Our customers want to look round their home from a phone and play with a pet while they are out.
We need a tracked home security camera robot to sell online to households.

1. Volume is 60,000 a year. It is a cheap consumer product, so cost matters a great deal.
2. It must fit within 110 mm long, 110 mm wide and 105 mm high, and weigh no more than 350 g.
3. It drives indoors on hard floors and short carpet, crosses rug edges of 3 mm, turns on the spot and reaches at least 0.15 m/s on the level.
4. It sends full HD video and two-way sound over 2.4 GHz Wi-Fi, and also sees in a dark room without lighting it visibly.
5. The view must tilt up at least 40 degrees from level, to show a standing adult's face from 2 m.
6. It records to a microSD card (15 x 11 x 1 mm). The owner can change the card and reach a reset button without tools.
7. A class 1 laser spot for the pet must land on the floor no more than 0.5 m ahead when the camera looks level.
8. It runs for 4 hours of mixed use on a charge, and recharges from a 5 V USB-C supply within 4 hours.
9. The battery can be replaced with a screwdriver, without opening the rest of the robot.
10. It must survive a cat's 50 N on top of the head, a 20 N push from the charger's plug, and a finger dragging the camera to either end of its travel with 20 N.
11. If commands stop, it must halt within 1 second. A jammed track must not overheat its motor.
12. No screw heads may show on the top or the outer sides.

---

**What the floor, the cat and the finger ask**

The robot weighs about 300 g, or 3 N, so driving loads are small and abuse sets the strength. The cat's 50 N lands 5 mm behind the head's centre. With axles at y -31.5 and 27.5, each rear wheel takes 50 x 36.5 / 59 / 2 = 15.5 N, plus its share of the weight: 16 N.

Skid turning is the hardest regular drive load. With friction of 0.8 and 59 mm of track on the floor, the resisting moment is 0.8 x 2.94 x 59 / 4 = 35 N mm. The tracks are 65 mm apart, so each pulls 0.53 N, or 7 mN m at the belt's 13.25 mm radius.

**The battery decides where the motors go**

Four hours at an average of 1.8 W is 7.2 W h. A 103450 lithium polymer cell of 3.7 V and 2 Ah holds 7.4 W h, and is 52 mm long and 34.5 mm wide. It lies flat between the tracks.

One motor at each end would balance the robot, but leaves 59 - 22 = 37 mm between the motor housings. Even stretched to the 110 mm limit that grows only to 52 mm, with nothing left for the bay's walls. So both gear motors lie on the front axle, back to back, under drums 22 mm across and 8 mm apart. The cell has the rest of the belly.

**The body pans, the eye tilts**

The tracks already turn the robot on the spot, so the head needs no pan joint. A second 16.5 mm stepper stood under the head would raise the robot from 92 to 108.5 mm, over the limit.

Only a camera ball of 37.3 mm radius tilts, inside a fixed 80 mm head. A clear dome over it would keep hair out, but could reflect the infrared lamps into the lens. The dome therefore has an open window, and the ball runs 0.7 mm inside it. At 45 degrees up, the ball's lower edge stands at -11 degrees and the window's inner edge at -10, so the window stays filled.

**Track drives**

Each side has an N20 gear motor, 6 V and 100:1, at 150 rpm unloaded. That gives 15.7 rad/s x 13.25 mm = 0.21 m/s. Its 35 mN m running torque is five times what turning needs. The silicone track should slip on its teeth near 20 mN m, which spares the gears; this is an estimate to be tested.

The acetal sprocket reaches back over the motor's sleeve, so the track's centre lies 0.5 mm from the gearbox face. The hub's outer end runs in a bush of the side cover, which backs the shaft up against knocks.

The idler turns on a 3 mm steel pin. Its journal is centred on the track, 2.9 mm from where the boss grips the pin: 16 N x 2.9 mm / 2.65 mm³ = 18 MPa. Wheel centres are fixed, and the track is moulded with its centres 2 mm short to give tension without a tensioner.

**Tilt and its stops**

The camera weighs an estimated 33 g. Even with all of that at the ball's surface it needs 0.33 N x 37.3 mm = 12 mN m. A 20 mm stepper with an 85:1 gear gives 25 mN m, and gear friction holds the position. A hobby servo would add a position sensor that homing against a stop makes unnecessary.

The finger is harder. At the upper stop, 20 N at 37.3 mm meets a rib 8.5 mm behind the axis: 20 x 37.3 / 8.5 = 88 N. This lifts the hollow trunnion against its saddle cap with about 70 N. Taken as an arch under a line load, a crown 1.1 mm thick would see 0.15 x 70 x 5.2 / (4.7 x 1.1² / 6) = about 58 MPa. That is too much for ABS. The crown is therefore 2 mm thick, and sees 0.15 x 70 x 5.65 / (4.7 x 2² / 6) = about 19 MPa. It grows upward, since the heads of the cap's screws stand close beside it.

**Lamps, laser and card in one ball**

Two lenses each cover a white and an infrared LED. Their tubes stand on the lamp board, which keeps stray light from the light sensor. A foam ring seals the 118 degree lens.

The laser looks straight ahead, 66 mm above the floor. Tilting its barrel would cost room, so a 15 degree wedge in its window turns the beam 9 degrees down: 66 / tan 9° = 0.42 m. The card slot and reset hole are on top of the ball, under a silicone flap.

**Power and wiring**

All loads at their peaks take 11 W, or 3.7 A at the 3.0 V that a half-full cell gives under this load; the cell, plug and fuse are chosen for 4 A. An emptier cell exceeds that below 11 / 4 = 2.75 V, so the voltage at which the controller sheds loads must be worked out. Charging at 0.8 A takes 2.5 hours plus the final taper, about 3 in all.

An eight-core harness runs through the trunnion's 6.6 mm bore to the camera. The antenna tilts with the ball, so no other lead crosses the joint. Separate leads serve the motors, stepper and speaker.

The controller stops the motors 0.5 s after the last command. It halves the motor current limit, and grants the whole for only 0.5 s in 10.

**Moulds for 60,000 a year**

At this volume the hard plastic pieces are injection moulded, with outer walls mostly 1.5 to 2 mm thick and draft on most walls and bosses. White ABS serves the base, PC-ABS the dome, camera face and cradle, and acetal the wheels. Tracks, flap, speaker boot and trim plugs are pressed silicone. The heat spreader is stamped, and the idler pin is cold headed.

Track frames moulded in one with the chassis would need large side actions for the motor sleeves. Separate frames open along the axle and let each track unit be built aside. One side cover and one trim plug fit both sides.

**Assembly and service**

The camera is built on its face, hung in the yoke and closed into the head. The head is screwed to the deck from below. Both track units drop on to four chassis spigots, the base board follows, and the deck clamps the track frames with four screws driven through the cell bay. The cell and its door go in last.

Two screws free the battery door. The four in the bay free the deck, for the base board and tracks.

**Check against the brief**

- Size: met, 95 long, 97 wide, 92 mm high.
- Mass: 300 g estimated; to be confirmed by weighing.
- Speed: met by calculation, 0.21 m/s unloaded, and level ground takes little torque. Turning on the spot: met on torque.
- Rug edges: met on clearance, 4 mm, and on torque, since lifting each track's front over 3 mm takes 0.74 N x 9 mm = 7 mN m. Grip on the edge: to be tested. Carpet: to be tested.
- Video, sound, Wi-Fi and night view: provided; range and picture to be tested.
- Tilt: met, 45 degrees up. It looks only 5 degrees down, so a pet close in front is partly out of view.
- Card without tools: provided; how well fingers grip the card in its recess is to be tested. Reset without tools: missed, since its 1.6 mm hole needs a pin. Before release the hole must get a plunger that a fingertip can press, but the closed flap does not. Its length and stroke must be worked out with the switch under it, and its place too, since the hole has only 0.9 mm to the card slot.
- Laser spot: about 0.4 m as drawn, but not yet assured. The 0.5 m limit allows 1.5 degrees of aiming error, and the barrel's play in its bore up to 3.5, so it must be aimed in a jig while it is glued. Class 1: the module is specified so; the finished robot's class is to be measured.
- Running time: 4.1 h calculated, with almost no margin; to be tested. The 1.8 W is assumed: a budget of all loads and converter losses must confirm it first.
- Charging: met by calculation, about 3 h.
- Battery: met, two screws.
- 50 N on the head: to be tested. Idler pins see 18 MPa. Each front frame lug carries 18 N from a track 15 mm outside its root, about 27 MPa in ABS. The dome is weakened by its open window.
- 20 N on the plug: three board bosses share it at about 4 MPa; the socket's solder joints are to be tested.
- 20 N on the camera: to be tested. The saddle cap's crown sees 19 MPa at the upper stop, about half of what ABS bears. The cradle's arm, which is bent and twisted there, the lower stop, and the stepper's gears, which the finger drives backwards, are to be tested.
- Halt: 0.5 s, set in the controller's firmware; to be tested. Jammed motor: to be tested, and it depends on the firmware.
- Hidden screws: met on the top and on the left and right sides. One battery door screw shows at the tail, and the drums' screws lie in the gap at the front. Whether the tail counts as an outer side is open until the buyer answers; if so, that screw needs a cover.
- Cost: not costed; pieces, moulds and assembly must be priced before release.

Other weak spots remain. Hair can enter the window and tracks; a way to clear it has yet to be found. Without encoders the robot cannot measure its path. A track change needs the deck lifted. The spreader alone is small for the processor's 0.5 W, so the camera board must share the heat; the chip's temperature is still to be calculated. The pins of processor, image sensor and Wi-Fi module must follow the chosen makers' data sheets before a board is ordered. The model does not yet have two changes named here: its reset hole is without a plunger, and its pins are not yet matched to those data sheets.

design.py (build123d, millimetres) builds the pieces and their assembly, and ends with product, the parts list, where each made piece names the folder of its shop programs. Its other words: bodies: what moves as one, the first standing still; joins: how the copies of a body hold; joints: a tree, each at 0 in the pose drawn; stops: copies that meet at the end of a range; couples: gears, screws, belts and cables; rolls: how it runs on the floor; cables: drawn only; order: each copy with the way it comes from, and how far; show: about six seconds of the product at work; along: threaded on before the wire is fixed; yearly: how many are made in a year; spec: the ratings, loads, sizes and flows of such a product; drives: what moves each axis. Part 1 of 2:

FILE: design.py
"""Tracked home camera robot: a ball head with a tilting camera on two rubber tracks.

The robot faces -y, and +x is its own left. Pieces of the head are built about the head's centre,
pieces of the base about the point of the floor under it, and wheels about their axles.
"""

import functools
import math

from build123d import *


# Mouldings and their screws
WALL = 1.5
DRAFT, FINE_DRAFT = 1.0, 0.6  # degrees; the fine one on bosses, ribs and bores
PILOT_D, CLEAR_D, BOSS_D, GRIP = 1.6, 2.3, 4.4, 5  # for 2 mm thread-forming screws
WELL_D = 4.6  # takes a screw's head
SEAM = 0.3  # between neighbouring covers

# Axes
HEAD_Z = 52
AXLE_Z = 15
BASE_Y = -2  # the middle of the wheelbase
WHEELBASE = 59
FRONT_Y, REAR_Y = BASE_Y - WHEELBASE / 2, BASE_Y + WHEELBASE / 2
TILT_DOWN, TILT_UP = 5, 45  # down as far as the window leaves the whole view free

# Tracks and wheels
TRACK_X, TRACK_W = 32.5, 22.8
WHEEL_R, BELT_T = 12.5, 1.5
PAD_W, PAD_L = 19.8, 4.6  # tread pads, across and along the track
WHEEL_TEETH, TRACK_TEETH = 12, 29  # one pitch on the belt's middle line
TRACK_PHASE = 0.25  # pitches from the nose to the first pad
TRACK_CENTRES = WHEELBASE - 2  # as moulded: the wheels stretch it by 2 %
TOOTH_H, TOOTH_L, TOOTH_W = 1.0, 2.0, 9
LAND_W = 3  # the wheels' centre land, which runs between the two rows of teeth
RIM_R, WHEEL_W, HUB_D, WEB_T = 9.8, 22, 6, 2.2
SPOKES, SPOKE_T, SPOKE_END = 6, 1.2, 9
SPROCKET_WEB_X, HUB_END_X = 35.4, 45
PIN_D, PIN_L, PIN_HEAD_H, PIN_END_X = 3, 22, 2, 20.4
PIN_BOSS_D, PIN_BOSS_X, JOURNAL_L = 7, 30, 4.6

# Pods
POD_IN, POD_OUT, POD_TOP, LIP_Z = 17.5, 48.5, 36.5, 15
POD_HALF, CROWN_HALF, CROWN_X = 47.5, 22, 36  # half lengths at the lip and of the flat crown; its outer edge
POD_CORNER, CROWN_CORNER, CHEEK_CORNER = 5.5, 9, 3
BEVEL_Z, BEVEL_ANGLE = 29.5, 30  # the slope along each pod's inner edge
HUB_R, HUB_DISC_R, HUB_SINK = 12, 6.75, 0.9
EAR_REACH = 15  # from the axle to the tip of the side plates under the lip
FLOOR_Z = 4  # ground clearance
COVER_IN, COVER_OUT = 45.4, 48.2
BADGE_BASE, BADGE_TOP, BADGE_Z, BADGE_H, BADGE_RISE = 21, 11, 10, 9.5, 1.2
COVER_PAD_T, BADGE_SINK, STUD_D, STUD_Z, BARB = 0.8, 0.5, 2, 17.6, 0.4
COVER_SCREW_Y, COVER_SCREW_Z, COVER_SEAT_X = 5, 14, 40.6
POST_D, POST_BORE, POST_X = 8, 5.4, 34
BUSH_D, BUSH_L, BUSH_PLAY = 9, 3, 0.4
FRAME_T, RIB_T, RIB_H = 2.2, 1.5, 1.2

# Gear motors and their drums
MOTOR_W, MOTOR_H, MOTOR_L, GEARBOX_L, MOTOR_HOLES = 12, 10, 24, 9, 9  # N20
SHAFT_D, SHAFT_FLAT, SHAFT_L = 3, 2.5, 10  # N20 D-shaft
MOTOR_X, SLEEVE_T, MOTOR_PLATE_T = 32, 1.1, 1.2
DRUM_R, DRUM_X, DRUM_SCREW_Z = 11, 4, 7.4
DRUM_BORE_R, DRUM_SEAT_X, DRUM_NOTCH_ANGLE = 9.7, 7.5, 35

# Deck
SEAT_Z, SEAT_R, RIM_TOP_R = 33, 35.7, 39.2  # the dish that the head sits in
BAR_Y, BAR_Z = -36, 26
TAIL_Y, TAIL_SLOPE_Y, TAIL_SLOPE_Z = 39.1, 32, 28  # flush with the USB-C socket's mouth
DECK_SCREWS = [(side * 14.3, y) for side in (1, -1) for y in (-6.5, 33.5)]
HEAD_SCREWS = [(side * x, y) for side in (1, -1) for x, y in ((8, -4), (13, 20))]
SWING_HALF, SWING_Y = 17.2, -9.8  # the opening that the camera swings through
CABLE_WAY = (0, 19, 16, 11)  # x, y, width, length

# Chassis, cell and base board
CELL_W, CELL_L, CELL_T, CELL_Y = 34.5, 52, 10.3, 8.6  # 103450 pouch with its protection board, which faces the tail
BAY_FRONT, BAY_REAR, BAY_TOP = -18, 40, 17
WELL_Z, SLOT_Y = 9, -26
LUG_Z, LUG_T, LUG_W = 20.5, 3, 6.2
SPIGOT_D, SPIGOT_BORE, SPIGOT_PLAY, SPIGOT_ENTRY = 4, 2.15, 0.2, 1  # each passes a track frame's lug and enters a boss of the deck
DOOR_SCREW_Y, DOOR_SCREW_Z, DOOR_TOP = -22, 19.3, 22.3  # one screw from below, one from behind
DOOR_HEEL_Y, DOOR_KNEE_Z = 36, 12  # the belly's bevel lies inside the tracks' ends, so that they meet a sill first
CELL_WINDOW, LEAD_WINDOW = (0, 13, 28, 21), (0, 25, 18, 11)  # finger and thumb reach the cell's plug; its lead comes up from the tail
CELL_PAD = (0, -7, 22, 16, 1.7)  # x, y, width, length, thickness
BASE_BOARD_Z, BASE_BOARD_T, BASE_BOARD_HALF = 22.8, 1.6, 16.7
BASE_BOARD_FRONT, BASE_BOARD_REAR = -10.5, 37.8
BASE_BOARD_SCREWS = [(0, -7.5), (13.6, 26.5), (-13.6, 26.5)]
USB_X, USB_W, USB_H, USB_L = -4.6, 8.94, 3.26, 6.8  # USB-C receptacle
SWITCH_X = 5.8
BOARD_HOLE_D = 2.2
BASE_SOCKETS = {  # place, turn, side of the board
    "usb": ((USB_X, 35.7), 180, "top"), "switch": ((SWITCH_X, 35.6), 180, "top"), "cell": ((-4, 9), 180, "bottom"),
    "harness": ((0, 16.3), 0, "top"), "stepper": ((3.3, 22), 180, "top"), "speaker": ((-4.4, 22), 180, "top"),
    "left motor": ((7, -5), 0, "top"), "right motor": ((-7, -5), 0, "top"),
}

# Head
HEAD_R, HEAD_WALL = 40, 2
ROOM_R = HEAD_R - HEAD_WALL
WINDOW_HALF, WINDOW_INNER_HALF = 14.6, 13
WINDOW_LOW, WINDOW_HIGH = 10, 56.5  # elevations of the centres of its round ends
CHIN_R, CHIN_Z = 18, 5.4
LIP_R, LIP_H = 38.9, 1.4
BOWL_BASE = SEAT_Z - HEAD_Z
BOWL_FLOOR = BOWL_BASE + HEAD_WALL
DOME_SCREWS = [(side * x, y) for side in (1, -1) for x, y in ((23, -20), (21.5, 23.5))]
COLUMN_D, COLUMN_TOP = 7.4, 12
BOWL_BOSS_H, YOKE_BOSS_H = 5, 6.5
FORK_X, FORK_Y, FORK_Z = -20, 15, -3  # anchors the harness
SPEAKER_D, SPEAKER_T, SPEAKER_Y, SPEAKER_Z, MAGNET_D = 28, 4, 30, 0, 12
BOOT_T, BOOT_GRIP, BOOT_BORE, BOOT_SQUEEZE, DUCT_W, DUCT_H = 1.2, 2, 26.6, 0.25, 21, 9.4  # the speaker stretches it by 5 %
GRILLE_SLOTS, GRILLE_PITCH, GRILLE_W, GRILLE_H, GRILLE_Z = 7, 3, 1.4, 8, -7

# Camera face
BALL_R, BALL_WALL = 37.3, 2
BALL_HALF, BALL_LOW_Y, BALL_HIGH_Y = 16.5, -20.8, -1.5
BEZEL_R, GLASS_R, GLASS_Y = 6, 4.2, -35.4
LAMP_X, LAMP_Z, LAMP_D = 9.6, 14.2, 7.3
DOT_X, DOT_Z, DOT_D = 10.8, 6.4, 2.9
PORT_D, PORT_FLOOR_Y, PORT_DOME_D = 9.8, -32.1, 7
GATE_FLAT, WEDGE_ANGLE = 4.1, 15  # the laser window's wedge turns the beam 9 degrees down
LAMP_SEAT_Y, LAMP_WAY_D, LAMP_KEY, LAMP_KEY_H = -28.9, 5.4, 2.8, 1.2
FLAP_W, FLAP_FRONT, FLAP_REAR, FLAP_T = 21, -22, -7, 1
RESET_AT = (7, -14.5)
CARD_Y, RESET_HOLE_Y, FLAP_PEGS, PEG_D = -19.5, -16.6, [(-7, -15), (5, -10)], 2.2
CARD_END_Z, CARD_SLOT_W, CARD_SLOT_T = 29.7, 14.6, 2.4  # a latched microSD card ends level with its slot
SCOOP_R, NAIL_W, NAIL_GAP = 12, 8, 0.6  # lets a fingernail under the flap
SCOOP_Z = math.sqrt((BALL_R - FLAP_T) ** 2 - FLAP_FRONT**2)
ANTENNA = (0, -5, 20, 6, 0.3)  # x, y, width, length, thickness
LENS_SEAT_Y, LENS_D, LENS_THREAD = -34.3, 14, 12  # M12 x 0.5 board lens
GASKET_D, GASKET_BORE, GASKET_T, GASKET_SQUEEZE = 14.4, 8.2, 1.5, 0.5
HOLDER_SCREW_X = 10
HOLDER_SCREWS = [(HOLDER_SCREW_X, 0), (-HOLDER_SCREW_X, 0)]
LASER_D, LASER_L, LASER_Y = 6, 8, -31.1
MIC_X, MIC_Z, MIC_PORT_D, MIC_INLET = -9.7, 1.8, 1, 0.77  # the port; the inlet's offset in the microphone
MIC_RING_D, MIC_RING_BORE, MIC_RING_T, MIC_RING_SQUEEZE = 3.4, 1.4, 1, 0.3

# Boards in the camera
LAMP_BOARD_Y, LAMP_BOARD_T, LAMP_BOARD_R, LAMP_BOARD_HALF, LAMP_BOARD_LOW = -27.5, 1.0, 21.5, 15.8, -7.6
LAMP_BOARD_SCREWS = [(side * 11.6, -4.6) for side in (1, -1)]
FLANGE_D, FLANGE_T = 5.4, 1.9  # of the light pipes
RECESS_D, RECESS_H = 3.4, 0.9  # in their flanges: room for the status lamp, or the 2 x 2 light sensor
CAMERA_BOARD_Y, CAMERA_BOARD_T = -18.5, 1.2
CAMERA_BOARD_HALF, CAMERA_BOARD_LOW, CAMERA_BOARD_HIGH = 16, -22, 28.7
CAMERA_SCREWS = [(side * 12, z) for z in (21, -11) for side in (1, -1)]
CHIP_Z, CHIP_W, CHIP_T = 10.5, 10, 0.9
CHIP_PAD_T = 3
LASER_HOLE_D, LASER_PAD_X, LASER_PAD_Z = 6.6, 4.4, 18.6
HEADER_AT, HEADER_ROWS, HEADER_PITCH = (12, 10), 6, 1.27  # joins lamp board and camera board, pin to pin
LAMP_PARTS = {"header": (HEADER_AT, 0, "bottom"), "microphone": ((MIC_X - MIC_INLET, MIC_Z), 90, "bottom")}
CAMERA_SOCKETS = {
    "harness": ((0, -1.6), 180, "bottom"), "antenna": ((3.5, -9), 0, "bottom"),
    "lamps": (HEADER_AT, 0, "top"), "filter": ((-12.2, 13.5), 0, "top"),
}
SH_HIGH, SH_LOW, SH_PLUG = 4.25, 2.95, 2  # JST SH: the heights of upright and lying sockets; how far the plug stands out

# Cradle, yoke and stepper
CRADLE_Y, CRADLE_HALF, CRADLE_LOW, CRADLE_HIGH = -13.8, 15, -15, 24.5
ARM_IN, ARM_OUT, ARM_ROOT, ARM_HEEL, ARM_R = 8.2, 9.8, 7.5, -12.5, 5.5
TRUNNION_D, TRUNNION_BORE, TRUNNION_END, TRUNNION_PLAY = 9, 6.6, -19.4, 0.3  # the harness' plug passes the bore end on
STOP_Y, STOP_L, STOP_Z = 6.5, 4, -9  # the land on which the cradle's finger ends the upward swing
SPREADER_T = 1.0
SADDLE_X, SADDLE_T = -16, 2.6
CAP_SCREW_Y, CAP_GRIP, CAP_CORE_D = 7.8, 7, 2
CAP_X = SADDLE_X - BOSS_D / 2 - 0.2
YOKE_REAR, YOKE_T = 12, 1.6
YOKE_SCREWS = [(0, -3), (7.5, 8), (-3.5, 8)]
YOKE_WALL_X, YOKE_WALL_T, STEPPER_X = 14.9, 3, 17.4
STEPPER_R, STEPPER_L, STEPPER_OFFSET, STEPPER_EARS, EAR_T = 10, 16.5, 6, 25, 0.8  # 20BYJ46
STEPPER_SHAFT_D, STEPPER_FLATS, STEPPER_SHAFT_L, STEPPER_PILOT_D = 5, 3, 10, 8

X, Y, Z = Vector(1, 0, 0), Vector(0, 1, 0), Vector(0, 0, 1)
ON_BASE = (Align.CENTER, Align.CENTER, Align.MIN)
CUT, KEEP = Mode.SUBTRACT, Mode.INTERSECT


def slope(degrees):
    return math.tan(math.radians(degrees))


def front(y):
    """The plane at y that faces forward: its axes are x and z."""
    return Plane.XZ.offset(-y)


def side_plane(x):
    """The plane at x that faces left: its axes are y and z."""
    return Plane.YZ.offset(x)


def post(at, way, d, length, draft=FINE_DRAFT, mode=Mode.ADD):
    """A round feature of the part being built: d across at its tip, growing by its draft along way."""
    with Locations(Plane(origin=at, z_dir=way)):
        if draft:
            Cone(d / 2, d / 2 + length * slope(draft), length, align=ON_BASE, mode=mode)
        else:
            Cylinder(d / 2, length, align=ON_BASE, mode=mode)


def hole(at, way, d, depth, lead=0.0):
    """A straight hole in the part being built, with a lead-in chamfer at its mouth."""
    post(at, way, d, depth, 0, CUT)
    if lead:
        post(Vector(at) + Vector(way) * lead, -Vector(way), d, lead, 45, CUT)


def pilot(at, way, depth):
    """A drafted hole for a thread-forming screw, PILOT_D across at the middle of the screw's grip."""
    mouth = PILOT_D + GRIP * slope(FINE_DRAFT)
    post(at, way, mouth, depth, -FINE_DRAFT, CUT)
    post(Vector(at) + Vector(way) * 0.3, -Vector(way), mouth - 0.1, 0.3, 45, CUT)


def block(x0, x1, y0, y1, z0, z1, mode=Mode.ADD):
    with Locations((x0, y0, z0)):
        Box(x1 - x0, y1 - y0, z1 - z0, align=Align.MIN, mode=mode)


def panel(plane, u0, u1, v0, v1, radius=0.0):
    """A rectangular sketch on a plane."""
    with BuildSketch(plane) as sketch:
        with Locations(((u0 + u1) / 2, (v0 + v1) / 2)):
            RectangleRounded(u1 - u0, v1 - v0, radius) if radius else Rectangle(u1 - u0, v1 - v0)
    return sketch.sketch


def opening(z, sizes, radius=1.5):
    """A level sketch from x, y, width and length."""
    x, y, width, length = sizes[:4]
    return panel(Plane.XY.offset(z), x - width / 2, x + width / 2, y - length / 2, y + length / 2, radius)


def outline(plane, points):
    with BuildSketch(plane) as sketch:
        with BuildLine():
            Polyline(*points, close=True)
        make_face()
    return sketch.sketch


def turned(points):
    """A solid of revolution about z, from (radius, z) points."""
    with BuildPart() as part:
        revolve(outline(Plane.XZ, points), Axis.Z)
    return part.part


def ball(radius):
    """A sphere with its poles on the tilt axis and its seam at the back."""
    return Solid.make_sphere(radius, Plane(origin=(0, 0, 0), x_dir=(0, 1, -1), z_dir=X))


# ---------------------------------------------------------------- base


@functools.cache
def pod_body(inset=0.0):
    """The left fairing as a solid, or the room that lies inset inside it."""
    height, sections = POD_TOP - inset - LIP_Z, []
    for angle in range(0, 89, 8):
        rise, run = math.sin(math.radians(angle)), math.cos(math.radians(angle))
        lean = rise * height * slope(DRAFT)
        half = CROWN_HALF + (POD_HALF - inset - CROWN_HALF) * run - lean
        outer = CROWN_X + (POD_OUT - inset - CROWN_X) * math.sqrt(1 - rise**5) - lean
        inner = POD_IN + inset + lean
        with BuildSketch(Plane.XY.offset(LIP_Z + rise * height - bool(inset and not angle) * 0.3)) as section:
            with Locations(((inner + outer) / 2, BASE_Y)):
                Rectangle(outer - inner, 2 * half)
            corners = section.vertices().group_by(Axis.X)
            fillet(corners[1], POD_CORNER + (CROWN_CORNER - POD_CORNER) * rise**2 - inset)
            fillet(section.vertices().group_by(Axis.X)[0], CHEEK_CORNER - inset)
        sections.append(section.sketch)
    bevel_x = POD_IN + inset / math.cos(math.radians(BEVEL_ANGLE))
    bevel = [(bevel_x + (z - BEVEL_Z) * slope(BEVEL_ANGLE), z) for z in (BEVEL_Z - 3, POD_TOP + 2)]
    with BuildPart() as pod:
        loft(sections)
        extrude(outline(front(0), [*bevel, (bevel[0][0], POD_TOP + 2)]), 60, both=True, mode=CUT)
    return pod.part


def head_dish(inset=0.0):
    """The hollow in the deck that the bowl sits in, grown by inset."""
    grow, flare = inset * 0.45, (RIM_TOP_R - SEAT_R) / (POD_TOP - SEAT_Z)
    low, high = SEAT_Z - inset, POD_TOP + 2
    return turned([(0, low), (SEAT_R + grow, low), (SEAT_R + grow + (high - low) * flare, high), (0, high)])


def bridge_profile(inset=0.0, x=0.0):
    """The side view of the deck between the pods: the front bar, the seat and the sloping tail."""
    low, top, lean = BAR_Z - bool(inset), SEAT_Z - inset, (SEAT_Z - BAR_Z) * slope(DRAFT)
    return outline(side_plane(x), [(BAR_Y + inset, low), (TAIL_Y - inset, low), (TAIL_Y - inset - lean / 2, TAIL_SLOPE_Z - inset / 2), (TAIL_SLOPE_Y - inset / 3, top), (BAR_Y + inset + lean, top)])


def arch(x):
    """The opening in both walls of a fairing, which side cover and track frame fill."""
    radius = HUB_R + SEAM
    with BuildSketch(side_plane(x)) as sketch:
        with Locations((BASE_Y, AXLE_Z - 1)):
            SlotCenterToCenter(WHEELBASE - 1, 2 * radius + 2)
    return sketch.sketch


def deck_room(inset=WALL):
    """All that is hollow under the deck, inset from its outside."""
    with BuildPart() as middle:
        extrude(panel(Plane.XY.offset(LIP_Z), -POD_IN - 0.4, POD_IN + 0.4, -60, 60), SEAT_Z, taper=DRAFT)
        extrude(bridge_profile(inset), 30, both=True, mode=KEEP)
    with BuildPart() as pod:
        add(pod_body(inset))
        add(head_dish(inset), mode=CUT)
    return [middle.part, pod.part, pod.part.mirror(Plane.YZ)]


def swing_opening(z, radius):
    with BuildSketch(Plane.XY.offset(z)) as sketch:
        Circle(radius)
        with Locations((0, SWING_Y - radius / 2)):
            RectangleRounded(2 * SWING_HALF, radius, 2.5, mode=KEEP)
    return sketch.sketch


def deck_openings():
    """The ways through the head's seat: for the camera, the cables, the screws and the driver."""
    z = SEAT_Z - WALL - 0.2
    with BuildPart() as ways:
        extrude(swing_opening(z, 32.8), WALL + 0.4)
        extrude(opening(z, CABLE_WAY), WALL + 0.4)
        for places, d in ((HEAD_SCREWS, CLEAR_D), (YOKE_SCREWS, WELL_D)):
            for x, y in places:
                post((x, y, z), Z, d, WALL + 0.4, 0)
        for x, y in DOME_SCREWS:  # the dome comes off while the bowl stays on the deck
            post((x, y, SEAT_Z + 0.2), -Z, WELL_D - 0.4, 4, 0)
    return ways.part


def port_windows(y):
    """The openings for the USB-C receptacle and the switch's knob, shared by deck and chassis."""
    with BuildSketch(front(y)) as sketch:
        with Locations((USB_X, BAR_Z)):
            SlotOverall(USB_W + 0.6, USB_H + 0.6)
        with Locations((SWITCH_X, BAR_Z)):
            Rectangle(5, 3.6)
    return sketch.sketch


@functools.cache
def make_deck():
    roof = SEAT_Z - WALL / 2
    with BuildPart() as bosses:  # each is webbed to its pod's wall
        for x, y in DECK_SCREWS:
            extrude(opening(BAR_Z - 1, (math.copysign(POD_IN - 0.7, x), y, 3, 3), 0), 8, taper=-FINE_DRAFT)
        for way in (1, -1):
            extrude(arch(way * (POD_IN - SEAM)), way * WALL, mode=CUT)
        for x, y in DECK_SCREWS:
            post((x, y, LUG_Z + LUG_T), Z, LUG_W - 0.1, 10)
            hole((x, y, LUG_Z + LUG_T), Z, SPIGOT_D + SPIGOT_PLAY, SPIGOT_ENTRY + 0.2)
            pilot((x, y, LUG_Z + LUG_T + SPIGOT_ENTRY + 0.2), Z, GRIP + 0.2)
        above = [(BAR_Y, roof), (TAIL_SLOPE_Y, roof), (TAIL_Y, TAIL_SLOPE_Z - WALL / 2), (TAIL_Y, POD_TOP), (BAR_Y, POD_TOP)]
        extrude(outline(side_plane(0), above), POD_IN + WALL, both=True, mode=CUT)
    with BuildPart() as deck:
        add([pod_body(), pod_body().mirror(Plane.YZ)])
        extrude(bridge_profile(), POD_IN + 2.8, both=True)
        for way in (1, -1):
            extrude(arch(way * (POD_IN - SEAM)), way * POD_OUT, mode=CUT)
        add(head_dish(), mode=CUT)
        for room in deck_room():
            add(room, mode=CUT)
        add(bosses.part)
        rib = panel(Plane.XY.offset(SEAT_Z - WALL), -POD_IN - 0.5, POD_IN + 0.5, SWING_Y + 0.2, SWING_Y + 0.2 + WALL)
        extrude(rib, -3, taper=DRAFT)  # ties the pods together behind the camera's opening
        add(deck_openings(), mode=CUT)
        extrude(port_windows(TAIL_Y + 1), WALL + 2, mode=CUT)
    return deck.part


def side_outline(x):
    """The outline of side cover and track frame, about the middle of the wheelbase: round over the axles, with ears under the lips."""
    axle, top, lip = WHEELBASE / 2, AXLE_Z + HUB_R, LIP_Z - SEAM
    with BuildSketch(side_plane(x)) as sketch:
        with Locations((0, AXLE_Z - 1)):
            SlotCenterToCenter(WHEELBASE - 1, 2 * HUB_R + 2)
        with Locations((0, lip)):
            Rectangle(120, 2 * top, align=(Align.CENTER, Align.MIN), mode=KEEP)
        with BuildLine():
            for way in (1, -1):
                Bezier((way * (axle + EAR_REACH), lip), (way * (axle + EAR_REACH - 0.5), FLOOR_Z + 5), (way * (axle + EAR_REACH - 5), FLOOR_Z), (way * (axle + 2), FLOOR_Z))
            Line((-axle - 2, FLOOR_Z), (axle + 2, FLOOR_Z))
            Line((-axle - EAR_REACH, lip), (axle + EAR_REACH, lip))
        make_face()
    return sketch.sketch


def badge_outline(x, grow=0.0):
    """The raised trapezoid between the hubs."""
    top = BADGE_Z + BADGE_H
    with BuildSketch(side_plane(x)) as sketch:
        Polygon((-BADGE_BASE / 2, BADGE_Z), (BADGE_BASE / 2, BADGE_Z), (BADGE_TOP / 2, top), (-BADGE_TOP / 2, top), align=None)
        fillet(sketch.vertices().group_by(Axis.Y)[-1], 3)
        if grow:
            offset(amount=grow)
    return sketch.sketch


@functools.cache
def make_side_cover():
    """Serves both sides."""
    hubs, step = [WHEELBASE / 2, -WHEELBASE / 2], COVER_IN + WALL
    with BuildPart() as hub_side:
        for y in hubs:
            post((COVER_OUT, y, AXLE_Z), -X, 2 * HUB_R - 1.6, COVER_OUT - step, 35)
        for way in (1, -1):
            block(step, COVER_OUT, *sorted((way * WHEELBASE / 2, way * 50)), 0, 30)
    with BuildPart() as cover:
        block(COVER_IN, step, -WHEELBASE / 2, WHEELBASE / 2, 0, 30)
        for y in hubs:
            post((COVER_IN, y, AXLE_Z), X, 2 * HUB_DISC_R + 2 * WALL, WALL, 0)
            with Locations(Plane(origin=(COVER_IN, y, AXLE_Z), z_dir=X)):  # cores the hub out
                add(turned([(HUB_DISC_R, 0), (HUB_R - 1, 0), (HUB_R - 1.8, WALL), (HUB_DISC_R + WALL, WALL)]), mode=CUT)
        add(hub_side.part)
        extrude(side_outline(COVER_IN), COVER_OUT - COVER_IN, mode=KEEP)
        with BuildSketch(side_plane(COVER_IN)):  # thicker between the hubs, inside the track's loop
            with Locations((0, AXLE_Z + 0.3)):
                Rectangle(WHEELBASE - 10, 2 * WHEEL_R - 4)
            with Locations(*[(y, AXLE_Z) for y in hubs]):
                Circle(HUB_R - 0.8, mode=CUT)
        extrude(amount=-COVER_PAD_T)
        for y in hubs:
            with Locations(Plane(origin=(COVER_OUT, y, AXLE_Z), z_dir=X)):
                dish = [(0, 0.1), (HUB_DISC_R + 2.2, 0.1), (HUB_DISC_R + 0.5, -0.45), (HUB_DISC_R, -HUB_SINK - 0.3), (HUB_DISC_R - 0.5, -HUB_SINK), (0, -HUB_SINK)]
                add(turned(dish), mode=CUT)
        extrude(badge_outline(step, 0.1), -BADGE_SINK, mode=CUT)  # the trim plug's seat
        hole((step, 0, STUD_Z), -X, STUD_D, WALL + COVER_PAD_T)
        for y in hubs:  # bushes that back up the sprocket's hub and the idler pin's head
            post((COVER_IN - BUSH_L, y, AXLE_Z), X, BUSH_D, BUSH_L, DRAFT)
            hole((COVER_IN - BUSH_L, y, AXLE_Z), X, HUB_D + BUSH_PLAY, BUSH_L, 0.4)
        for y in (COVER_SCREW_Y, -COVER_SCREW_Y):  # wells for the screws, whose ends take the frame's bosses
            mouth = (COVER_SEAT_X - 1.2, y, COVER_SCREW_Z)
            post(mouth, X, WELL_D + 2.6, COVER_IN - mouth[0])
            hole(mouth, X, BOSS_D + 0.3, 1.2, 0.3)
            hole(mouth, X, CLEAR_D, 5)
            post((COVER_SEAT_X + WALL, y, COVER_SCREW_Z), X, WELL_D, step - COVER_SEAT_X - WALL, mode=CUT)
    return cover.part


@functools.cache
def make_trim_plug():
    """The trapezoid on a side cover. Peeled off, it bares the cover's two screws."""
    step = COVER_IN + WALL
    with BuildPart() as plug:
        extrude(badge_outline(step), BADGE_RISE, taper=45)
        extrude(badge_outline(step), -BADGE_SINK)
        with Locations(Plane(origin=(step - BADGE_SINK, 0, STUD_Z), z_dir=-X)):  # a barbed stud
            neck, wall = STUD_D / 2 - 0.05, WALL + COVER_PAD_T - BADGE_SINK
            add(turned([(0, 0), (neck, 0), (neck, wall), (STUD_D / 2 + BARB, wall), (STUD_D / 2 + BARB, wall + 0.3), (0.7, wall + 1.4), (0, wall + 1.4)]))
        for y in (COVER_SCREW_Y, -COVER_SCREW_Y):  # stoppers, squeezed into the wells
            with Locations(Plane(origin=(step - BADGE_SINK, y, COVER_SCREW_Z), z_dir=-X)):
                add(turned([(0, 0), (WELL_D / 2 + 0.2, 0), (WELL_D / 2 + 0.2, 1.5), (WELL_D / 2 - 0.3, 2), (0, 2)]))
    return plug.part


def motor_pocket():
    """The room for the gear motor in the left track frame."""
    grow = (MOTOR_X - POD_IN + 1) * slope(FINE_DRAFT) + 0.05
    half_w, half_h = MOTOR_W / 2 + grow, MOTOR_H / 2 + grow
    with BuildPart() as pocket:
        extrude(panel(side_plane(POD_IN - 1), FRONT_Y - half_w, FRONT_Y + half_w, AXLE_Z - half_h, AXLE_Z + half_h), MOTOR_X - POD_IN + 1, taper=FINE_DRAFT)
    return pocket.part


def frame_ribs(face):
    """Gussets round the idler pin's boss, which run on as low ribs under the wheels' rims."""
    with BuildPart() as room:
        block(face, face + RIB_H, FRONT_Y, POD_HALF, 0, POD_TOP)
        post((PIN_BOSS_X - 1, REAR_Y, AXLE_Z), -X, PIN_BOSS_D - 0.4, PIN_BOSS_X - 1 - face, 36)
    with BuildPart() as ribs:
        with BuildSketch(side_plane(face)):
            with Locations((REAR_Y, AXLE_Z)):
                Rectangle(RIB_T, 2 * RIM_R)
            with Locations((BASE_Y + RIM_R / 2, AXLE_Z)):
                Rectangle(WHEELBASE + RIM_R, RIB_T)
        extrude(amount=PIN_BOSS_X - face, taper=FINE_DRAFT)
        add(room.part, mode=KEEP)
    return ribs.part


def post_outline(x, width):
    """The hollow post that carries a side cover."""
    with BuildSketch(side_plane(x)) as sketch:
        with Locations((BASE_Y, COVER_SCREW_Z)):
            SlotCenterToCenter(2 * COVER_SCREW_Y, width)
    return sketch.sketch


@functools.cache
def make_left_frame():
    """The pod's inner wall. It carries motor, idler pin and side cover; only its front ear shows."""
    face = POD_IN + FRAME_T
    half_w, half_h = MOTOR_W / 2 + SLEEVE_T + 0.2, MOTOR_H / 2 + SLEEVE_T + 0.2
    with BuildPart() as frame:
        extrude(side_outline(POD_IN).moved(Location((0, BASE_Y, 0))), FRAME_T)
        extrude(panel(side_plane(face), FRONT_Y - half_w, FRONT_Y + half_w, AXLE_Z - half_h, AXLE_Z + half_h, SLEEVE_T + 0.2), MOTOR_X + MOTOR_PLATE_T - face, taper=FINE_DRAFT)
        post((POD_IN - 1, FRONT_Y, AXLE_Z), X, 2 * DRUM_BORE_R - 0.5, 1, 8)  # centres the drum
        for z in (AXLE_Z + DRUM_SCREW_Z, AXLE_Z - DRUM_SCREW_Z):
            post((DRUM_SEAT_X, FRONT_Y, z), X, 3.8, POD_IN - 1 - DRUM_SEAT_X)
            pilot((DRUM_SEAT_X, FRONT_Y, z), X, 9.5)
        add(frame_ribs(face))
        add(motor_pocket(), mode=CUT)
        hole((MOTOR_X, FRONT_Y, AXLE_Z), X, 4.2, MOTOR_PLATE_T)
        for y in (FRONT_Y + MOTOR_HOLES / 2, FRONT_Y - MOTOR_HOLES / 2):
            hole((MOTOR_X, y, AXLE_Z), X, 1.8, MOTOR_PLATE_T)
        post((PIN_BOSS_X, REAR_Y, AXLE_Z), -X, PIN_BOSS_D, PIN_BOSS_X - face)
        hole((PIN_BOSS_X, REAR_Y, AXLE_Z), -X, PIN_D - 0.04, PIN_BOSS_X - PIN_END_X, 0.4)
        extrude(post_outline(POST_X, POST_D), face - POST_X, taper=-FINE_DRAFT)
        extrude(post_outline(POST_X - WALL, POST_BORE), POD_IN - POST_X, taper=-FINE_DRAFT, mode=CUT)
        for y in (BASE_Y + COVER_SCREW_Y, BASE_Y - COVER_SCREW_Y):
            post((COVER_SEAT_X, y, COVER_SCREW_Z), -X, BOSS_D, COVER_SEAT_X - POST_X)
            pilot((COVER_SEAT_X, y, COVER_SCREW_Z), -X, COVER_SEAT_X - POST_X + WALL)
        for x, y in DECK_SCREWS[:2]:  # lugs, which hang on the chassis' spigots and are clamped by the deck
            lug = panel(side_plane(POD_IN), y - LUG_W / 2 - 0.1, y + LUG_W / 2 + 0.1, LUG_Z - 0.04, LUG_Z + LUG_T + 0.04)
            extrude(lug, x - LUG_W / 2 - POD_IN, taper=FINE_DRAFT)
            hole((x, y, LUG_Z - 1), Z, SPIGOT_D + SPIGOT_PLAY, LUG_T + 2)
    return frame.part


def make_right_frame():
    with BuildPart() as frame:
        add(make_left_frame().mirror(Plane.YZ))
    return frame.part


def wire_notches():
    """In the motor cover's rim, as a sketch and its way out."""
    rim = POD_IN - DRUM_X
    notch = outline(side_plane(DRUM_BORE_R - 1), [(-1.3, rim - 4.5), (1.3, rim - 4.5), (1.8, rim), (-1.8, rim)])
    return [(notch.rotate(Axis.Z, turn), X.rotate(Axis.Z, turn)) for turn in (DRUM_NOTCH_ANGLE, -DRUM_NOTCH_ANGLE)]


@functools.cache
def make_motor_cover():
    """The drum over a motor's tail. Built along z from its end face; its wire notches are toward +x."""
    length, seat = POD_IN - DRUM_X, DRUM_SEAT_X - DRUM_X
    lean = length * slope(FINE_DRAFT)
    with BuildPart() as room:
        post((0, 0, WALL), Z, 2 * (DRUM_BORE_R - lean), length)
        fillet(room.edges().group_by(Axis.Z)[0], 0.5)
        for y in (DRUM_SCREW_Z, -DRUM_SCREW_Z):
            post((0, y, seat), -Z, 6.8, seat, DRAFT, CUT)
    with BuildPart() as cover:
        post((0, 0, 0), Z, 2 * (DRUM_R - lean), length)
        fillet(cover.edges().group_by(Axis.Z)[0], 0.5)
        add(room.part, mode=CUT)
        for y in (DRUM_SCREW_Z, -DRUM_SCREW_Z):
            hole((0, y, 0), Z, 4.2, seat - WALL)
            hole((0, y, 0), Z, CLEAR_D, seat)
        for notch, way in wire_notches():
            extrude(notch, 3, dir=way, mode=CUT)
    return cover.part


def wheel_rim(web_z):
    """The grooved rim, web and spokes of a wheel, about z."""
    half, root = WHEEL_W / 2, WHEEL_R - TOOTH_H - 0.2
    with BuildPart() as rim:
        for way in (1, -1):  # drafted both ways from the middle
            post((0, 0, 0), Z * way, 2 * WHEEL_R, half, -FINE_DRAFT)
        for way in (1, -1):
            with BuildPart(mode=CUT) as hollow:
                post((0, 0, web_z + way * WEB_T / 2), Z * way, 2 * RIM_R, WHEEL_W)
                fillet(hollow.edges().filter_by(GeomType.CIRCLE), 0.6)
            with BuildSketch(Plane.XY.offset(way * half)):
                with PolarLocations(root, WHEEL_TEETH):
                    Polygon((-0.1, -0.95), (1.6, -1.75), (1.6, 1.75), (-0.1, 0.95), align=None)
            extrude(amount=-way * (half - LAND_W / 2), taper=FINE_DRAFT, mode=CUT)
        with BuildSketch(Plane.XY.offset(web_z)):
            with PolarLocations((HUB_D / 2 + RIM_R) / 2, SPOKES, 180 / WHEEL_TEETH):
                Rectangle(RIM_R - HUB_D / 2 + 1, SPOKE_T)
        extrude(amount=SPOKE_END - web_z, taper=FINE_DRAFT)
    return rim.part


@functools.cache
def make_sprocket():
    web, end = SPROCKET_WEB_X - TRACK_X, HUB_END_X - TRACK_X
    journal = BUSH_L
    with BuildPart() as sprocket:
        add(wheel_rim(web + WEB_T / 2))
        post((0, 0, end - journal), -Z, HUB_D + 0.6, end - journal - web - 1)
        post((0, 0, end), -Z, HUB_D, journal, 0)
        chamfer(sprocket.edges().group_by(Axis.Z)[-1], 0.4)
        with BuildSketch(Plane.XY.offset(web)):  # light on the N20's D-shaft: the flat drives, and the side cover shuts the hub in
            Circle(SHAFT_D / 2 - 0.02)
            with Locations((SHAFT_FLAT - SHAFT_D / 2 - 0.02, 0)):
                Rectangle(2, 4, align=(Align.MIN, Align.CENTER), mode=CUT)
        extrude(amount=MOTOR_X + SHAFT_L - SPROCKET_WEB_X, mode=CUT)
        post((0, 0, web + 0.4), -Z, SHAFT_D - 0.2, 0.4, 45, CUT)
    return sprocket.part


@functools.cache
def make_idler():
    start, end = PIN_BOSS_X + 0.2 - TRACK_X, PIN_END_X + PIN_L - 0.2 - TRACK_X
    with BuildPart() as idler:
        add(wheel_rim(0))
        post((0, 0, start), Z, HUB_D, -start)
        post((0, 0, end), -Z, HUB_D, end)
        hole((0, 0, end), -Z, PIN_D + 0.25, end - start, 0.3)
        post((0, 0, start + JOURNAL_L), Z, PIN_D + 0.25, end - start, mode=CUT)
    return idler.part


def make_idler_pin():
    """Knurled where it is pressed into the frame."""
    with BuildPart() as pin:
        add(turned(idler_pin_profile()))
    return pin.part


def idler_pin_profile():
    shank, head, top = PIN_D / 2, HUB_D / 2, PIN_L + PIN_HEAD_H
    return [(0, 0), (shank - 0.3, 0), (shank, 0.5), (shank, PIN_L - 0.15), (shank + 0.15, PIN_L), (head, PIN_L), (head, top - 0.4), (head - 0.4, top), (0, top)]


def track_places():
    """Where the pads and teeth stand on the track's inner face, evenly along the belt's middle line from the nose: x points outward."""
    middle, places = WHEEL_R + BELT_T / 2, []
    bend = math.pi * middle
    for k in range(TRACK_TEETH):
        halves, along = divmod(bend / 2 + (k + TRACK_PHASE) * 2 * (bend + TRACK_CENTRES) / TRACK_TEETH, bend + TRACK_CENTRES)
        turn, run = math.degrees(min(along, bend) / middle) - 90, max(along - bend, 0)
        places.append(Rot(0, 0, 180 * (halves + 1)) * Pos(TRACK_CENTRES / 2 - run, 0) * Rot(0, 0, turn) * Pos(WHEEL_R, 0))
    return places


@functools.cache
def make_track():
    """An endless belt about z, as moulded: its ends reach into the wheels by what these stretch it."""
    tread, gap = AXLE_Z - WHEEL_R, LAND_W / 2 + 0.3
    with BuildPart() as track:
        with BuildSketch():
            SlotCenterToCenter(TRACK_CENTRES, 2 * (WHEEL_R + BELT_T))
            SlotCenterToCenter(TRACK_CENTRES, 2 * WHEEL_R, mode=CUT)
        extrude(amount=TRACK_W / 2, both=True)
        with BuildSketch():
            with Locations(track_places()):
                Polygon((0.5, -PAD_L / 2 - 0.2), (tread + 0.2, -PAD_L / 2 + 0.2), (tread + 0.2, PAD_L / 2 - 0.2), (0.5, PAD_L / 2 + 0.2), align=None)
            SlotCenterToCenter(TRACK_CENTRES, 2 * AXLE_Z, mode=KEEP)
        extrude(amount=PAD_W / 2, both=True)
        for way in (1, -1):
            with BuildSketch(Plane.XY.offset(way * gap)):
                with Locations(track_places()):
                    Polygon((-TOOTH_H, -TOOTH_L / 2 + 0.35), (0.3, -TOOTH_L / 2 - 0.2), (0.3, TOOTH_L / 2 + 0.2), (-TOOTH_H, TOOTH_L / 2 - 0.35), align=None)
            extrude(amount=way * TOOTH_W)
    return track.part


def chassis_spine():
    """The middle line of the chassis' floors and walls, as (y, z) from tail to nose."""
    floor, well, wall = BAY_TOP + WALL / 2, WELL_Z + WALL / 2, BAY_FRONT - WALL / 2
    return [(60, floor), (wall + 0.35, floor), (wall - 0.35, well), (SLOT_Y + 1.1, well), (SLOT_Y + 0.4, 21.3), (FRONT_Y + 0.2, BAR_Z + 0.85), (-60, BAR_Z + 0.85)]


@functools.cache
def make_chassis():
    """The floor between the track frames: board above, cell below. Only the back of the gap between the drums shows."""
    top, door, well_top, lean = BAY_TOP + WALL, FLOOR_Z + WALL, WELL_Z + WALL, 0.15
    wall, tail = BAY_FRONT - WALL, BASE_BOARD_REAR + 0.1
    body = [(BAY_REAR, BAY_TOP), (BAY_REAR, top), (TAIL_Y + lean, top), (TAIL_Y, BAR_Z - SEAM), (tail + lean, BAR_Z - SEAM), (tail, top),
            (wall + lean, top), (wall, WELL_Z + WALL / 2), (wall + lean, door), (BAY_FRONT - lean, door), (BAY_FRONT, BAY_TOP)]
    bar = BAR_Y + WALL + 0.8  # leaves room for the stub of the gate
    nose = [(wall + 0.5, WELL_Z), (wall + 0.5, well_top), (SLOT_Y + WALL + lean, well_top), (SLOT_Y + WALL, 22), (FRONT_Y + 0.5, BAR_Z + 1.6), (bar, BAR_Z + 1.6), (bar, BAR_Z + 0.1), (FRONT_Y, BAR_Z + 0.1),
            (SLOT_Y, 21.3), (SLOT_Y + 2 * lean, door), (SLOT_Y + WALL, door), (SLOT_Y + WALL + lean, WELL_Z)]
    with BuildPart() as chassis:
        extrude(outline(side_plane(0), body), POD_IN, both=True)
        for x, y in DECK_SCREWS:
            post((x, y, LUG_Z), -Z, WELL_D + 2.2, LUG_Z - top, DRAFT)
        for y, low in ((0, BAY_TOP), (-60, WELL_Z)):  # draft on the walls' ends
            ends = [(POD_IN - low * slope(FINE_DRAFT), 0), (POD_IN, low), (POD_IN, top), (POD_IN - top * slope(FINE_DRAFT), 2 * top), (POD_OUT, top)]
            for way in (1, -1):
                extrude(outline(front(y), [(way * x, z) for x, z in ends]), 60, dir=Y, mode=CUT)
        extrude(outline(side_plane(0), nose), DRUM_X - SEAM, both=True)
        for x, y in DECK_SCREWS:
            with Locations((x, y, LUG_Z)):
                radius, tip = SPIGOT_D / 2, LUG_T + SPIGOT_ENTRY
                add(turned([(0, 0), (radius + tip * slope(FINE_DRAFT), 0), (radius, tip - 0.5), (radius - 0.3, tip), (0, tip)]))
            hole((x, y, BAY_TOP), Z, WELL_D - 0.2, LUG_Z - WALL - BAY_TOP)
            post((x, y, LUG_Z - WALL), Z, SPIGOT_BORE, WALL + tip, mode=CUT)
        for x, y in BASE_BOARD_SCREWS:
            post((x, y, BASE_BOARD_Z), -Z, BOSS_D, BASE_BOARD_Z - top)
            pilot((x, y, BASE_BOARD_Z), -Z, BASE_BOARD_Z - BAY_TOP - 0.85)
        for z, height in ((WELL_Z, door - WELL_Z), (well_top, 2)):  # the front door screw's boss spans the well
            extrude(panel(Plane.XY.offset(z), -BOSS_D / 2, BOSS_D / 2, SLOT_Y + 1, wall + 0.5), height, taper=FINE_DRAFT)
        pilot((0, DOOR_SCREW_Y, door), Z, well_top + 2 - door)
        post((0, BAY_REAR, DOOR_SCREW_Z), -Y, BOSS_D, 8.2, 0)
        block(-BOSS_D / 2, BOSS_D / 2, BAY_REAR - 8.2, BAY_REAR, top, DOOR_SCREW_Z)
        pilot((0, BAY_REAR, DOOR_SCREW_Z), -Y, 7.2)
        for sizes in (CELL_WINDOW, LEAD_WINDOW):
            extrude(opening(BAY_TOP, sizes), WALL, mode=CUT)
        extrude(port_windows(TAIL_Y + 1), WALL + 2, mode=CUT)
    return chassis.part


def door_inside():
    """The cell door's inner face, as (y, z) from the belly up the bevel to the back wall."""
    bevel = math.atan2(DOOR_KNEE_Z - FLOOR_Z, BAY_REAR + WALL - DOOR_HEEL_Y)
    lean = (DOOR_SCREW_Z - DOOR_KNEE_Z) * slope(FINE_DRAFT)
    return [(DOOR_HEEL_Y - WALL * math.tan(bevel / 2), FLOOR_Z + WALL), (BAY_REAR - lean, DOOR_KNEE_Z + WALL * math.tan(math.pi / 4 - bevel / 2))]


@functools.cache
def make_cell_door():
    """The belly, which slopes up at the tail into the bay's back wall."""
    start, half, inside = SLOT_Y + 0.7, POD_IN - SEAM, Plane.XY.offset(FLOOR_Z + WALL)
    heel, knee = door_inside()
    back = 2 * BAY_REAR + WALL - knee[0]
    with BuildPart() as door:
        profile = [(start, FLOOR_Z + WALL), (start, FLOOR_Z), (DOOR_HEEL_Y, FLOOR_Z), (back, DOOR_KNEE_Z), (back, knee[1]), knee, heel]
        extrude(outline(side_plane(0), profile), half, both=True)
        extrude(panel(Plane.XY.offset(knee[1]), -half, half, knee[0], back), DOOR_TOP - knee[1], taper=FINE_DRAFT)
        for way in (1, -1):  # two ribs find the bay's front wall
            extrude(panel(inside, way * 12 - 0.6, way * 12 + 0.6, DOOR_SCREW_Y - 0.5, BAY_FRONT - WALL - 0.1), 2, taper=3)
        hole((0, DOOR_SCREW_Y, FLOOR_Z), Z, CLEAR_D, WALL, 0.85)
        hole((0, BAY_REAR + WALL + 0.05, DOOR_SCREW_Z), -Y, CLEAR_D, WALL + 0.2, 0.9)
    return door.part


def make_cell_pad():
    with BuildPart() as pad:
        extrude(opening(0, (0, 0, *CELL_PAD[2:4])), CELL_PAD[4])
    return pad.part


def base_board_outline():
    """Corner points, with a notch for each of the deck's bosses."""
    room = LUG_W / 2 + 0.4
    x, front_y, rear_y = DECK_SCREWS[0][0] - room, DECK_SCREWS[0][1] + room, DECK_SCREWS[1][1] - room
    left = [(x, BASE_BOARD_FRONT), (x, front_y), (BASE_BOARD_HALF, front_y), (BASE_BOARD_HALF, rear_y), (x, rear_y), (x, BASE_BOARD_REAR)]
    return left + [(-x, y) for x, y in reversed(left)]


def bare_board(points, thickness, holes):
    with BuildPart() as board:
        with BuildSketch() as sketch:
            Polygon(*points, align=None)
            fillet(sketch.vertices(), 1)
            for x, y, d in holes:
                with Locations((x, y)):
                    Circle(d / 2, mode=CUT)
        extrude(amount=thickness)
    return board.part


def make_base_board():
    return bare_board(base_board_outline(), BASE_BOARD_T, [(x, y, BOARD_HOLE_D) for x, y in BASE_BOARD_SCREWS])


# ---------------------------------------------------------------- head


@functools.cache
def window():
    """The dome's window: a bevelled slot along the meridian, with round ends."""
    inner, outer = (Vector(half, math.sqrt(r * r - half * half)) for half, r in ((WINDOW_INNER_HALF, ROOM_R), (WINDOW_HALF, HEAD_R)))
    low, high = inner - (outer - inner) * 1.5, outer + (outer - inner) * 3
    edge = [(low.X, -low.Y), (high.X, -high.Y)]
    with BuildPart() as slot:
        whole = outline(Plane.XY.rotated((-WINDOW_LOW, 0, 0)), [*edge, *[(-x, y) for x, y in reversed(edge)]])
        revolve(whole, Axis((0, 0, 0), -X), WINDOW_HIGH - WINDOW_LOW)
        for elevation, way in ((WINDOW_LOW, -1), (WINDOW_HIGH, 1)):
            plane = Plane.XY.rotated((-elevation, 0, 0))
            revolve(outline(plane, [*edge, (0, -high.Y), (0, -low.Y)]), Axis((0, 0, 0), plane.y_dir * -way), 180)
    return slot.part


def chin(radius, y=0.0):
    """The front view of the dome's chin, below the equator."""
    with BuildSketch(front(y)) as sketch:
        with Locations((0, CHIN_Z)):
            Circle(radius)
        Rectangle(2 * HEAD_R, HEAD_R, align=(Align.CENTER, Align.MAX), mode=KEEP)
    return sketch.sketch


def lip_ring(inner, outer, height, half_gap):
    """The register between dome and bowl, which stops short of the chin."""
    with BuildPart() as ring:
        add(turned([(inner, 0), (outer, 0), (outer, height), (inner, height)]))
        block(-half_gap, half_gap, -HEAD_R, 0, -1, 3, CUT)
    return ring.part


@functools.cache
def make_dome():
    with BuildPart() as reach:
        block(-50, 50, -50, 50, 0, 50)
        extrude(chin(CHIN_R), 50)
    with BuildPart() as inside:
        for x, y in DOME_SCREWS:
            post((x, y, COLUMN_TOP), Z, BOSS_D, 20)
            pilot((x, y, COLUMN_TOP), Z, 15)  # cored up to the wall
        add(ball(ROOM_R + 1), mode=KEEP)
    with BuildPart() as dome:
        Sphere(HEAD_R, rotation=(0, 0, 90))
        Sphere(ROOM_R, rotation=(0, 0, 90), mode=CUT)
        add(reach.part, mode=KEEP)
        add(window(), mode=CUT)
        add(lip_ring(ROOM_R - 1, LIP_R + 0.2, LIP_H + 0.2, CHIN_R + 0.5), mode=CUT)
        add(inside.part)
    return dome.part


def grille(y):
    """The speaker's slots in the back of the bowl."""
    with BuildSketch(front(y)) as sketch:
        with Locations((0, GRILLE_Z)):
            with GridLocations(GRILLE_PITCH, 0, GRILLE_SLOTS, 1):
                SlotOverall(GRILLE_H, GRILLE_W, rotation=90)
    return sketch.sketch


def duct(y, grow=0.0):
    """The way from the speaker to its slots."""
    half_w, half_h = DUCT_W / 2 + grow, DUCT_H / 2 + grow
    return panel(front(y), -half_w, half_w, GRILLE_Z - half_h, GRILLE_Z + half_h, 1.5 + grow)


@functools.cache
def make_speaker_boot():
    """Grips the speaker's rim and presses on the bowl round its slots, so that the cone plays only outward."""
    mouth, roof = SPEAKER_Y - BOOT_GRIP, SPEAKER_Y + BOOT_T
    with BuildPart() as boot:
        post((0, mouth, SPEAKER_Z), Y, SPEAKER_D + 2 * BOOT_T, roof + BOOT_T - mouth, 0)
        extrude(duct(roof, BOOT_T), HEAD_R - roof, dir=Y)
        add(ball(ROOM_R + BOOT_SQUEEZE), mode=KEEP)
        hole((0, mouth, SPEAKER_Z), Y, BOOT_BORE, BOOT_GRIP, 0.8)
        hole((0, SPEAKER_Y, SPEAKER_Z), Y, SPEAKER_D - 4, BOOT_T)
        extrude(duct(roof + BOOT_T), HEAD_R - roof, dir=Y, mode=CUT)
        with BuildPart(mode=CUT):
            extrude(duct(roof), BOOT_T, dir=Y)
            post((0, roof, SPEAKER_Z), Y, SPEAKER_D - 4, BOOT_T, 0, KEEP)
    return boot.part

@functools.cache
def make_bowl():
    floor, back = Plane.XY.offset(BOWL_FLOOR - 1), SPEAKER_Y - SPEAKER_T
    with BuildPart() as inside:
        with BuildPart():  # the speaker's magnet lies in this rib, which takes the push of the boot
            half = DOME_SCREWS[1][0]
            extrude(panel(floor, -half, half, back - 1.3, back + 0.1), SPEAKER_Z - BOWL_FLOOR, taper=FINE_DRAFT)
            hole((0, back + 1, SPEAKER_Z), -Y, MAGNET_D + 0.2, 3)
        for x, y in DOME_SCREWS:
            post((x, y, COLUMN_TOP), -Z, COLUMN_D, COLUMN_TOP - BOWL_FLOOR + 1)
        for x, y in HEAD_SCREWS:
            post((x, y, BOWL_FLOOR + BOWL_BOSS_H), -Z, BOSS_D, BOWL_BOSS_H + 1)
        with BuildPart():  # the harness lies in this fork, under a dab of hot melt
            extrude(panel(floor, FORK_X - 1, FORK_X + 1, FORK_Y - 2.6, FORK_Y + 2.6), FORK_Z + 4 - BOWL_FLOOR, taper=FINE_DRAFT)
            extrude(opening(FORK_Z + 3.5, (FORK_X, FORK_Y, 4, 1.3), 0), -6.2, taper=DRAFT, mode=CUT)
        add(ball(ROOM_R + 1), mode=KEEP)
    with BuildPart() as room:
        Sphere(ROOM_R, rotation=(0, 0, 45))
        with BuildPart(mode=KEEP):
            block(-50, 50, -50, 50, BOWL_FLOOR, 1)
            block(-SWING_HALF, SWING_HALF, -50, SWING_Y, BOWL_BASE - 1, 0)
    with BuildPart() as bowl:
        Sphere(HEAD_R, rotation=(0, 0, 45))
        block(-50, 50, -50, 50, BOWL_BASE, 0, KEEP)
        add(room.part, mode=CUT)
        extrude(chin(CHIN_R + SEAM), 50, mode=CUT)
        add(lip_ring(ROOM_R, LIP_R, LIP_H, CHIN_R + 0.9))
        add(inside.part)
        for x, y in DOME_SCREWS:
            post((x, y, COLUMN_TOP - WALL), -Z, WELL_D, COLUMN_TOP - BOWL_BASE, mode=CUT)
            hole((x, y, COLUMN_TOP), -Z, CLEAR_D, WALL)
        for x, y in HEAD_SCREWS:
            pilot((x, y, BOWL_BASE), Z, 8)
        for x, y in YOKE_SCREWS:
            hole((x, y, BOWL_BASE), Z, CLEAR_D, 3)
        extrude(opening(BOWL_BASE, CABLE_WAY), BOWL_FLOOR - BOWL_BASE, mode=CUT)
        extrude(grille(HEAD_R + 1), 7, mode=CUT)
    return bowl.part


def stepper_screws():
    return [(STEPPER_OFFSET, way * STEPPER_EARS / 2) for way in (1, -1)]


@functools.cache
def make_yoke():
    """Carries both pivots of the camera, and ends its swing: downward by its front edge, upward by a rib."""
    top, ear = BOWL_FLOOR + YOKE_T, STEPPER_EARS / 2 + 3
    base = Plane.XY.offset(top)
    down, inner = math.radians(TILT_DOWN), YOKE_WALL_X - YOKE_WALL_T
    edge_y = CRADLE_Y * math.cos(down) - CRADLE_LOW * math.sin(down)
    with BuildPart() as wall:
        profile = [(-6, top), (10.5, top), (9.5, ear), (2.5, ear), (-5.6, 4)]
        extrude(outline(side_plane(YOKE_WALL_X), profile), YOKE_WALL_T, dir=-X)
        extrude(outline(front(0), [(inner, top), (inner + (ear - top) * slope(FINE_DRAFT), ear), (10, ear), (10, top)]), 20, both=True, mode=CUT)
    with BuildPart() as yoke:
        extrude(panel(Plane.XY.offset(BOWL_FLOOR), CAP_X - 3, YOKE_WALL_X, edge_y, YOKE_REAR), YOKE_T)
        extrude(panel(base, -ARM_OUT - 0.6, -ARM_IN + 0.6, STOP_Y, STOP_Y + STOP_L), STOP_Z - top, taper=FINE_DRAFT)
        add(wall.part)
        post((STEPPER_X, 0, 0), -X, STEPPER_PILOT_D + 2.6, STEPPER_X - YOKE_WALL_X, DRAFT)
        hole((STEPPER_X, 0, 0), -X, STEPPER_PILOT_D + 0.2, STEPPER_X - inner, 0.3)
        for y, z in stepper_screws():
            post((STEPPER_X, y, z), -X, BOSS_D, STEPPER_X - YOKE_WALL_X, DRAFT)
            hole((STEPPER_X, y, z), -X, PILOT_D, STEPPER_X - inner, 0.3)
        lean = -top * slope(FINE_DRAFT)
        extrude(panel(base, SADDLE_X - SADDLE_T - lean, SADDLE_X + lean, -CAP_SCREW_Y, CAP_SCREW_Y), -top, taper=FINE_DRAFT)
        hole((SADDLE_X + 1, 0, 0), -X, TRUNNION_D + TRUNNION_PLAY, 6)
        for y in (CAP_SCREW_Y, -CAP_SCREW_Y):
            post((CAP_X, y, 0), -Z, BOSS_D - 0.2, -top)
            pilot((CAP_X, y, 0), -Z, CAP_GRIP)
            post((CAP_X, y, -CAP_GRIP), -Z, CAP_CORE_D, -BOWL_FLOOR - CAP_GRIP, mode=CUT)
        for x, y in YOKE_SCREWS:
            post((x, y, BOWL_FLOOR + YOKE_BOSS_H), -Z, BOSS_D, YOKE_BOSS_H - YOKE_T)
            pilot((x, y, BOWL_FLOOR), Z, YOKE_BOSS_H)
        for x, y in HEAD_SCREWS[::2]:  # these pass over two bosses of the bowl, which locate the yoke
            hole((x, y, BOWL_FLOOR), Z, BOSS_D + 0.4, YOKE_T, 0.3)
    return yoke.part


@functools.cache
def make_saddle_cap():
    radius, half = (TRUNNION_D + TRUNNION_PLAY) / 2, SADDLE_X - CAP_X
    with BuildPart() as cap:
        with BuildSketch():
            SlotCenterToCenter(2 * CAP_SCREW_Y + 0.6, 2 * half, rotation=90)
        extrude(amount=7, taper=DRAFT)
        with BuildSketch(Plane.YZ):
            with Locations((0, 0.9)):  # raised: the crown is 2 mm thick, and its sides clear the screws' heads
                Circle(radius + 1.1)
            Rectangle(30, 2 * WALL)
            Circle(radius, mode=CUT)
        extrude(amount=5, both=True, mode=KEEP)
        for y in (CAP_SCREW_Y, -CAP_SCREW_Y):
            hole((0, y, 0), Z, CLEAR_D, WALL)
    return cap.part


# ---------------------------------------------------------------- camera


def flap_outline(z, grow=0.0):
    return panel(Plane.XY.offset(z), -FLAP_W / 2 - grow, FLAP_W / 2 + grow, FLAP_FRONT - grow, FLAP_REAR + grow, 3 + grow)


def peg_holes(z, grow=0.0):
    """The holes for the flap's two pegs."""
    with BuildSketch(Plane.XY.offset(z)) as sketch:
        with Locations(*FLAP_PEGS):
            Circle(PEG_D / 2 + grow)
    return sketch.sketch


@functools.cache
def flap_seat():
    """The recess for the card flap, with the ways through its floor."""
    with BuildPart() as seat:
        extrude(flap_outline(25, 0.15), 20)
        add(ball(BALL_R - FLAP_T), mode=CUT)
        extrude(peg_holes(27.4), 12)
        extrude(opening(27, (0, CARD_Y, CARD_SLOT_W, CARD_SLOT_T), 0.5), 12)  # for a microSD card, 11 x 1, and the nail that pushes it
        post((RESET_AT[0], RESET_HOLE_Y, 28), Z, 1.6, 10, 0)
    return seat.part


def lamp_plane(way, y):
    """On a lamp's axis, facing forward, with x pointing away from the lens."""
    return Plane(origin=(way * LAMP_X, y, LAMP_Z), x_dir=(way * LAMP_X, 0, LAMP_Z), z_dir=-Y)


def lamp_key(plane, grow=0.0):
    """A step on the lens' seat, which clocks it."""
    return panel(plane, -LAMP_D / 2 - 0.3, grow - LAMP_KEY, -LAMP_KEY, LAMP_KEY)


def lamp_bore(way):
    """Takes a lamp lens from outside, down to a shoulder."""
    with BuildPart() as bore:
        post((way * LAMP_X, LAMP_SEAT_Y, LAMP_Z), -Y, LAMP_D - 0.05, LAMP_SEAT_Y + BALL_R)
        extrude(lamp_key(lamp_plane(way, LAMP_SEAT_Y)), LAMP_KEY_H, mode=CUT)
    return bore.part


def microphone_port():
    """Opens inside the window at every tilt."""
    with BuildPart() as port:
        post((MIC_X, -BALL_R, MIC_Z), Y, MIC_PORT_D, LAMP_BOARD_Y + BALL_R, DRAFT)
    return port.part
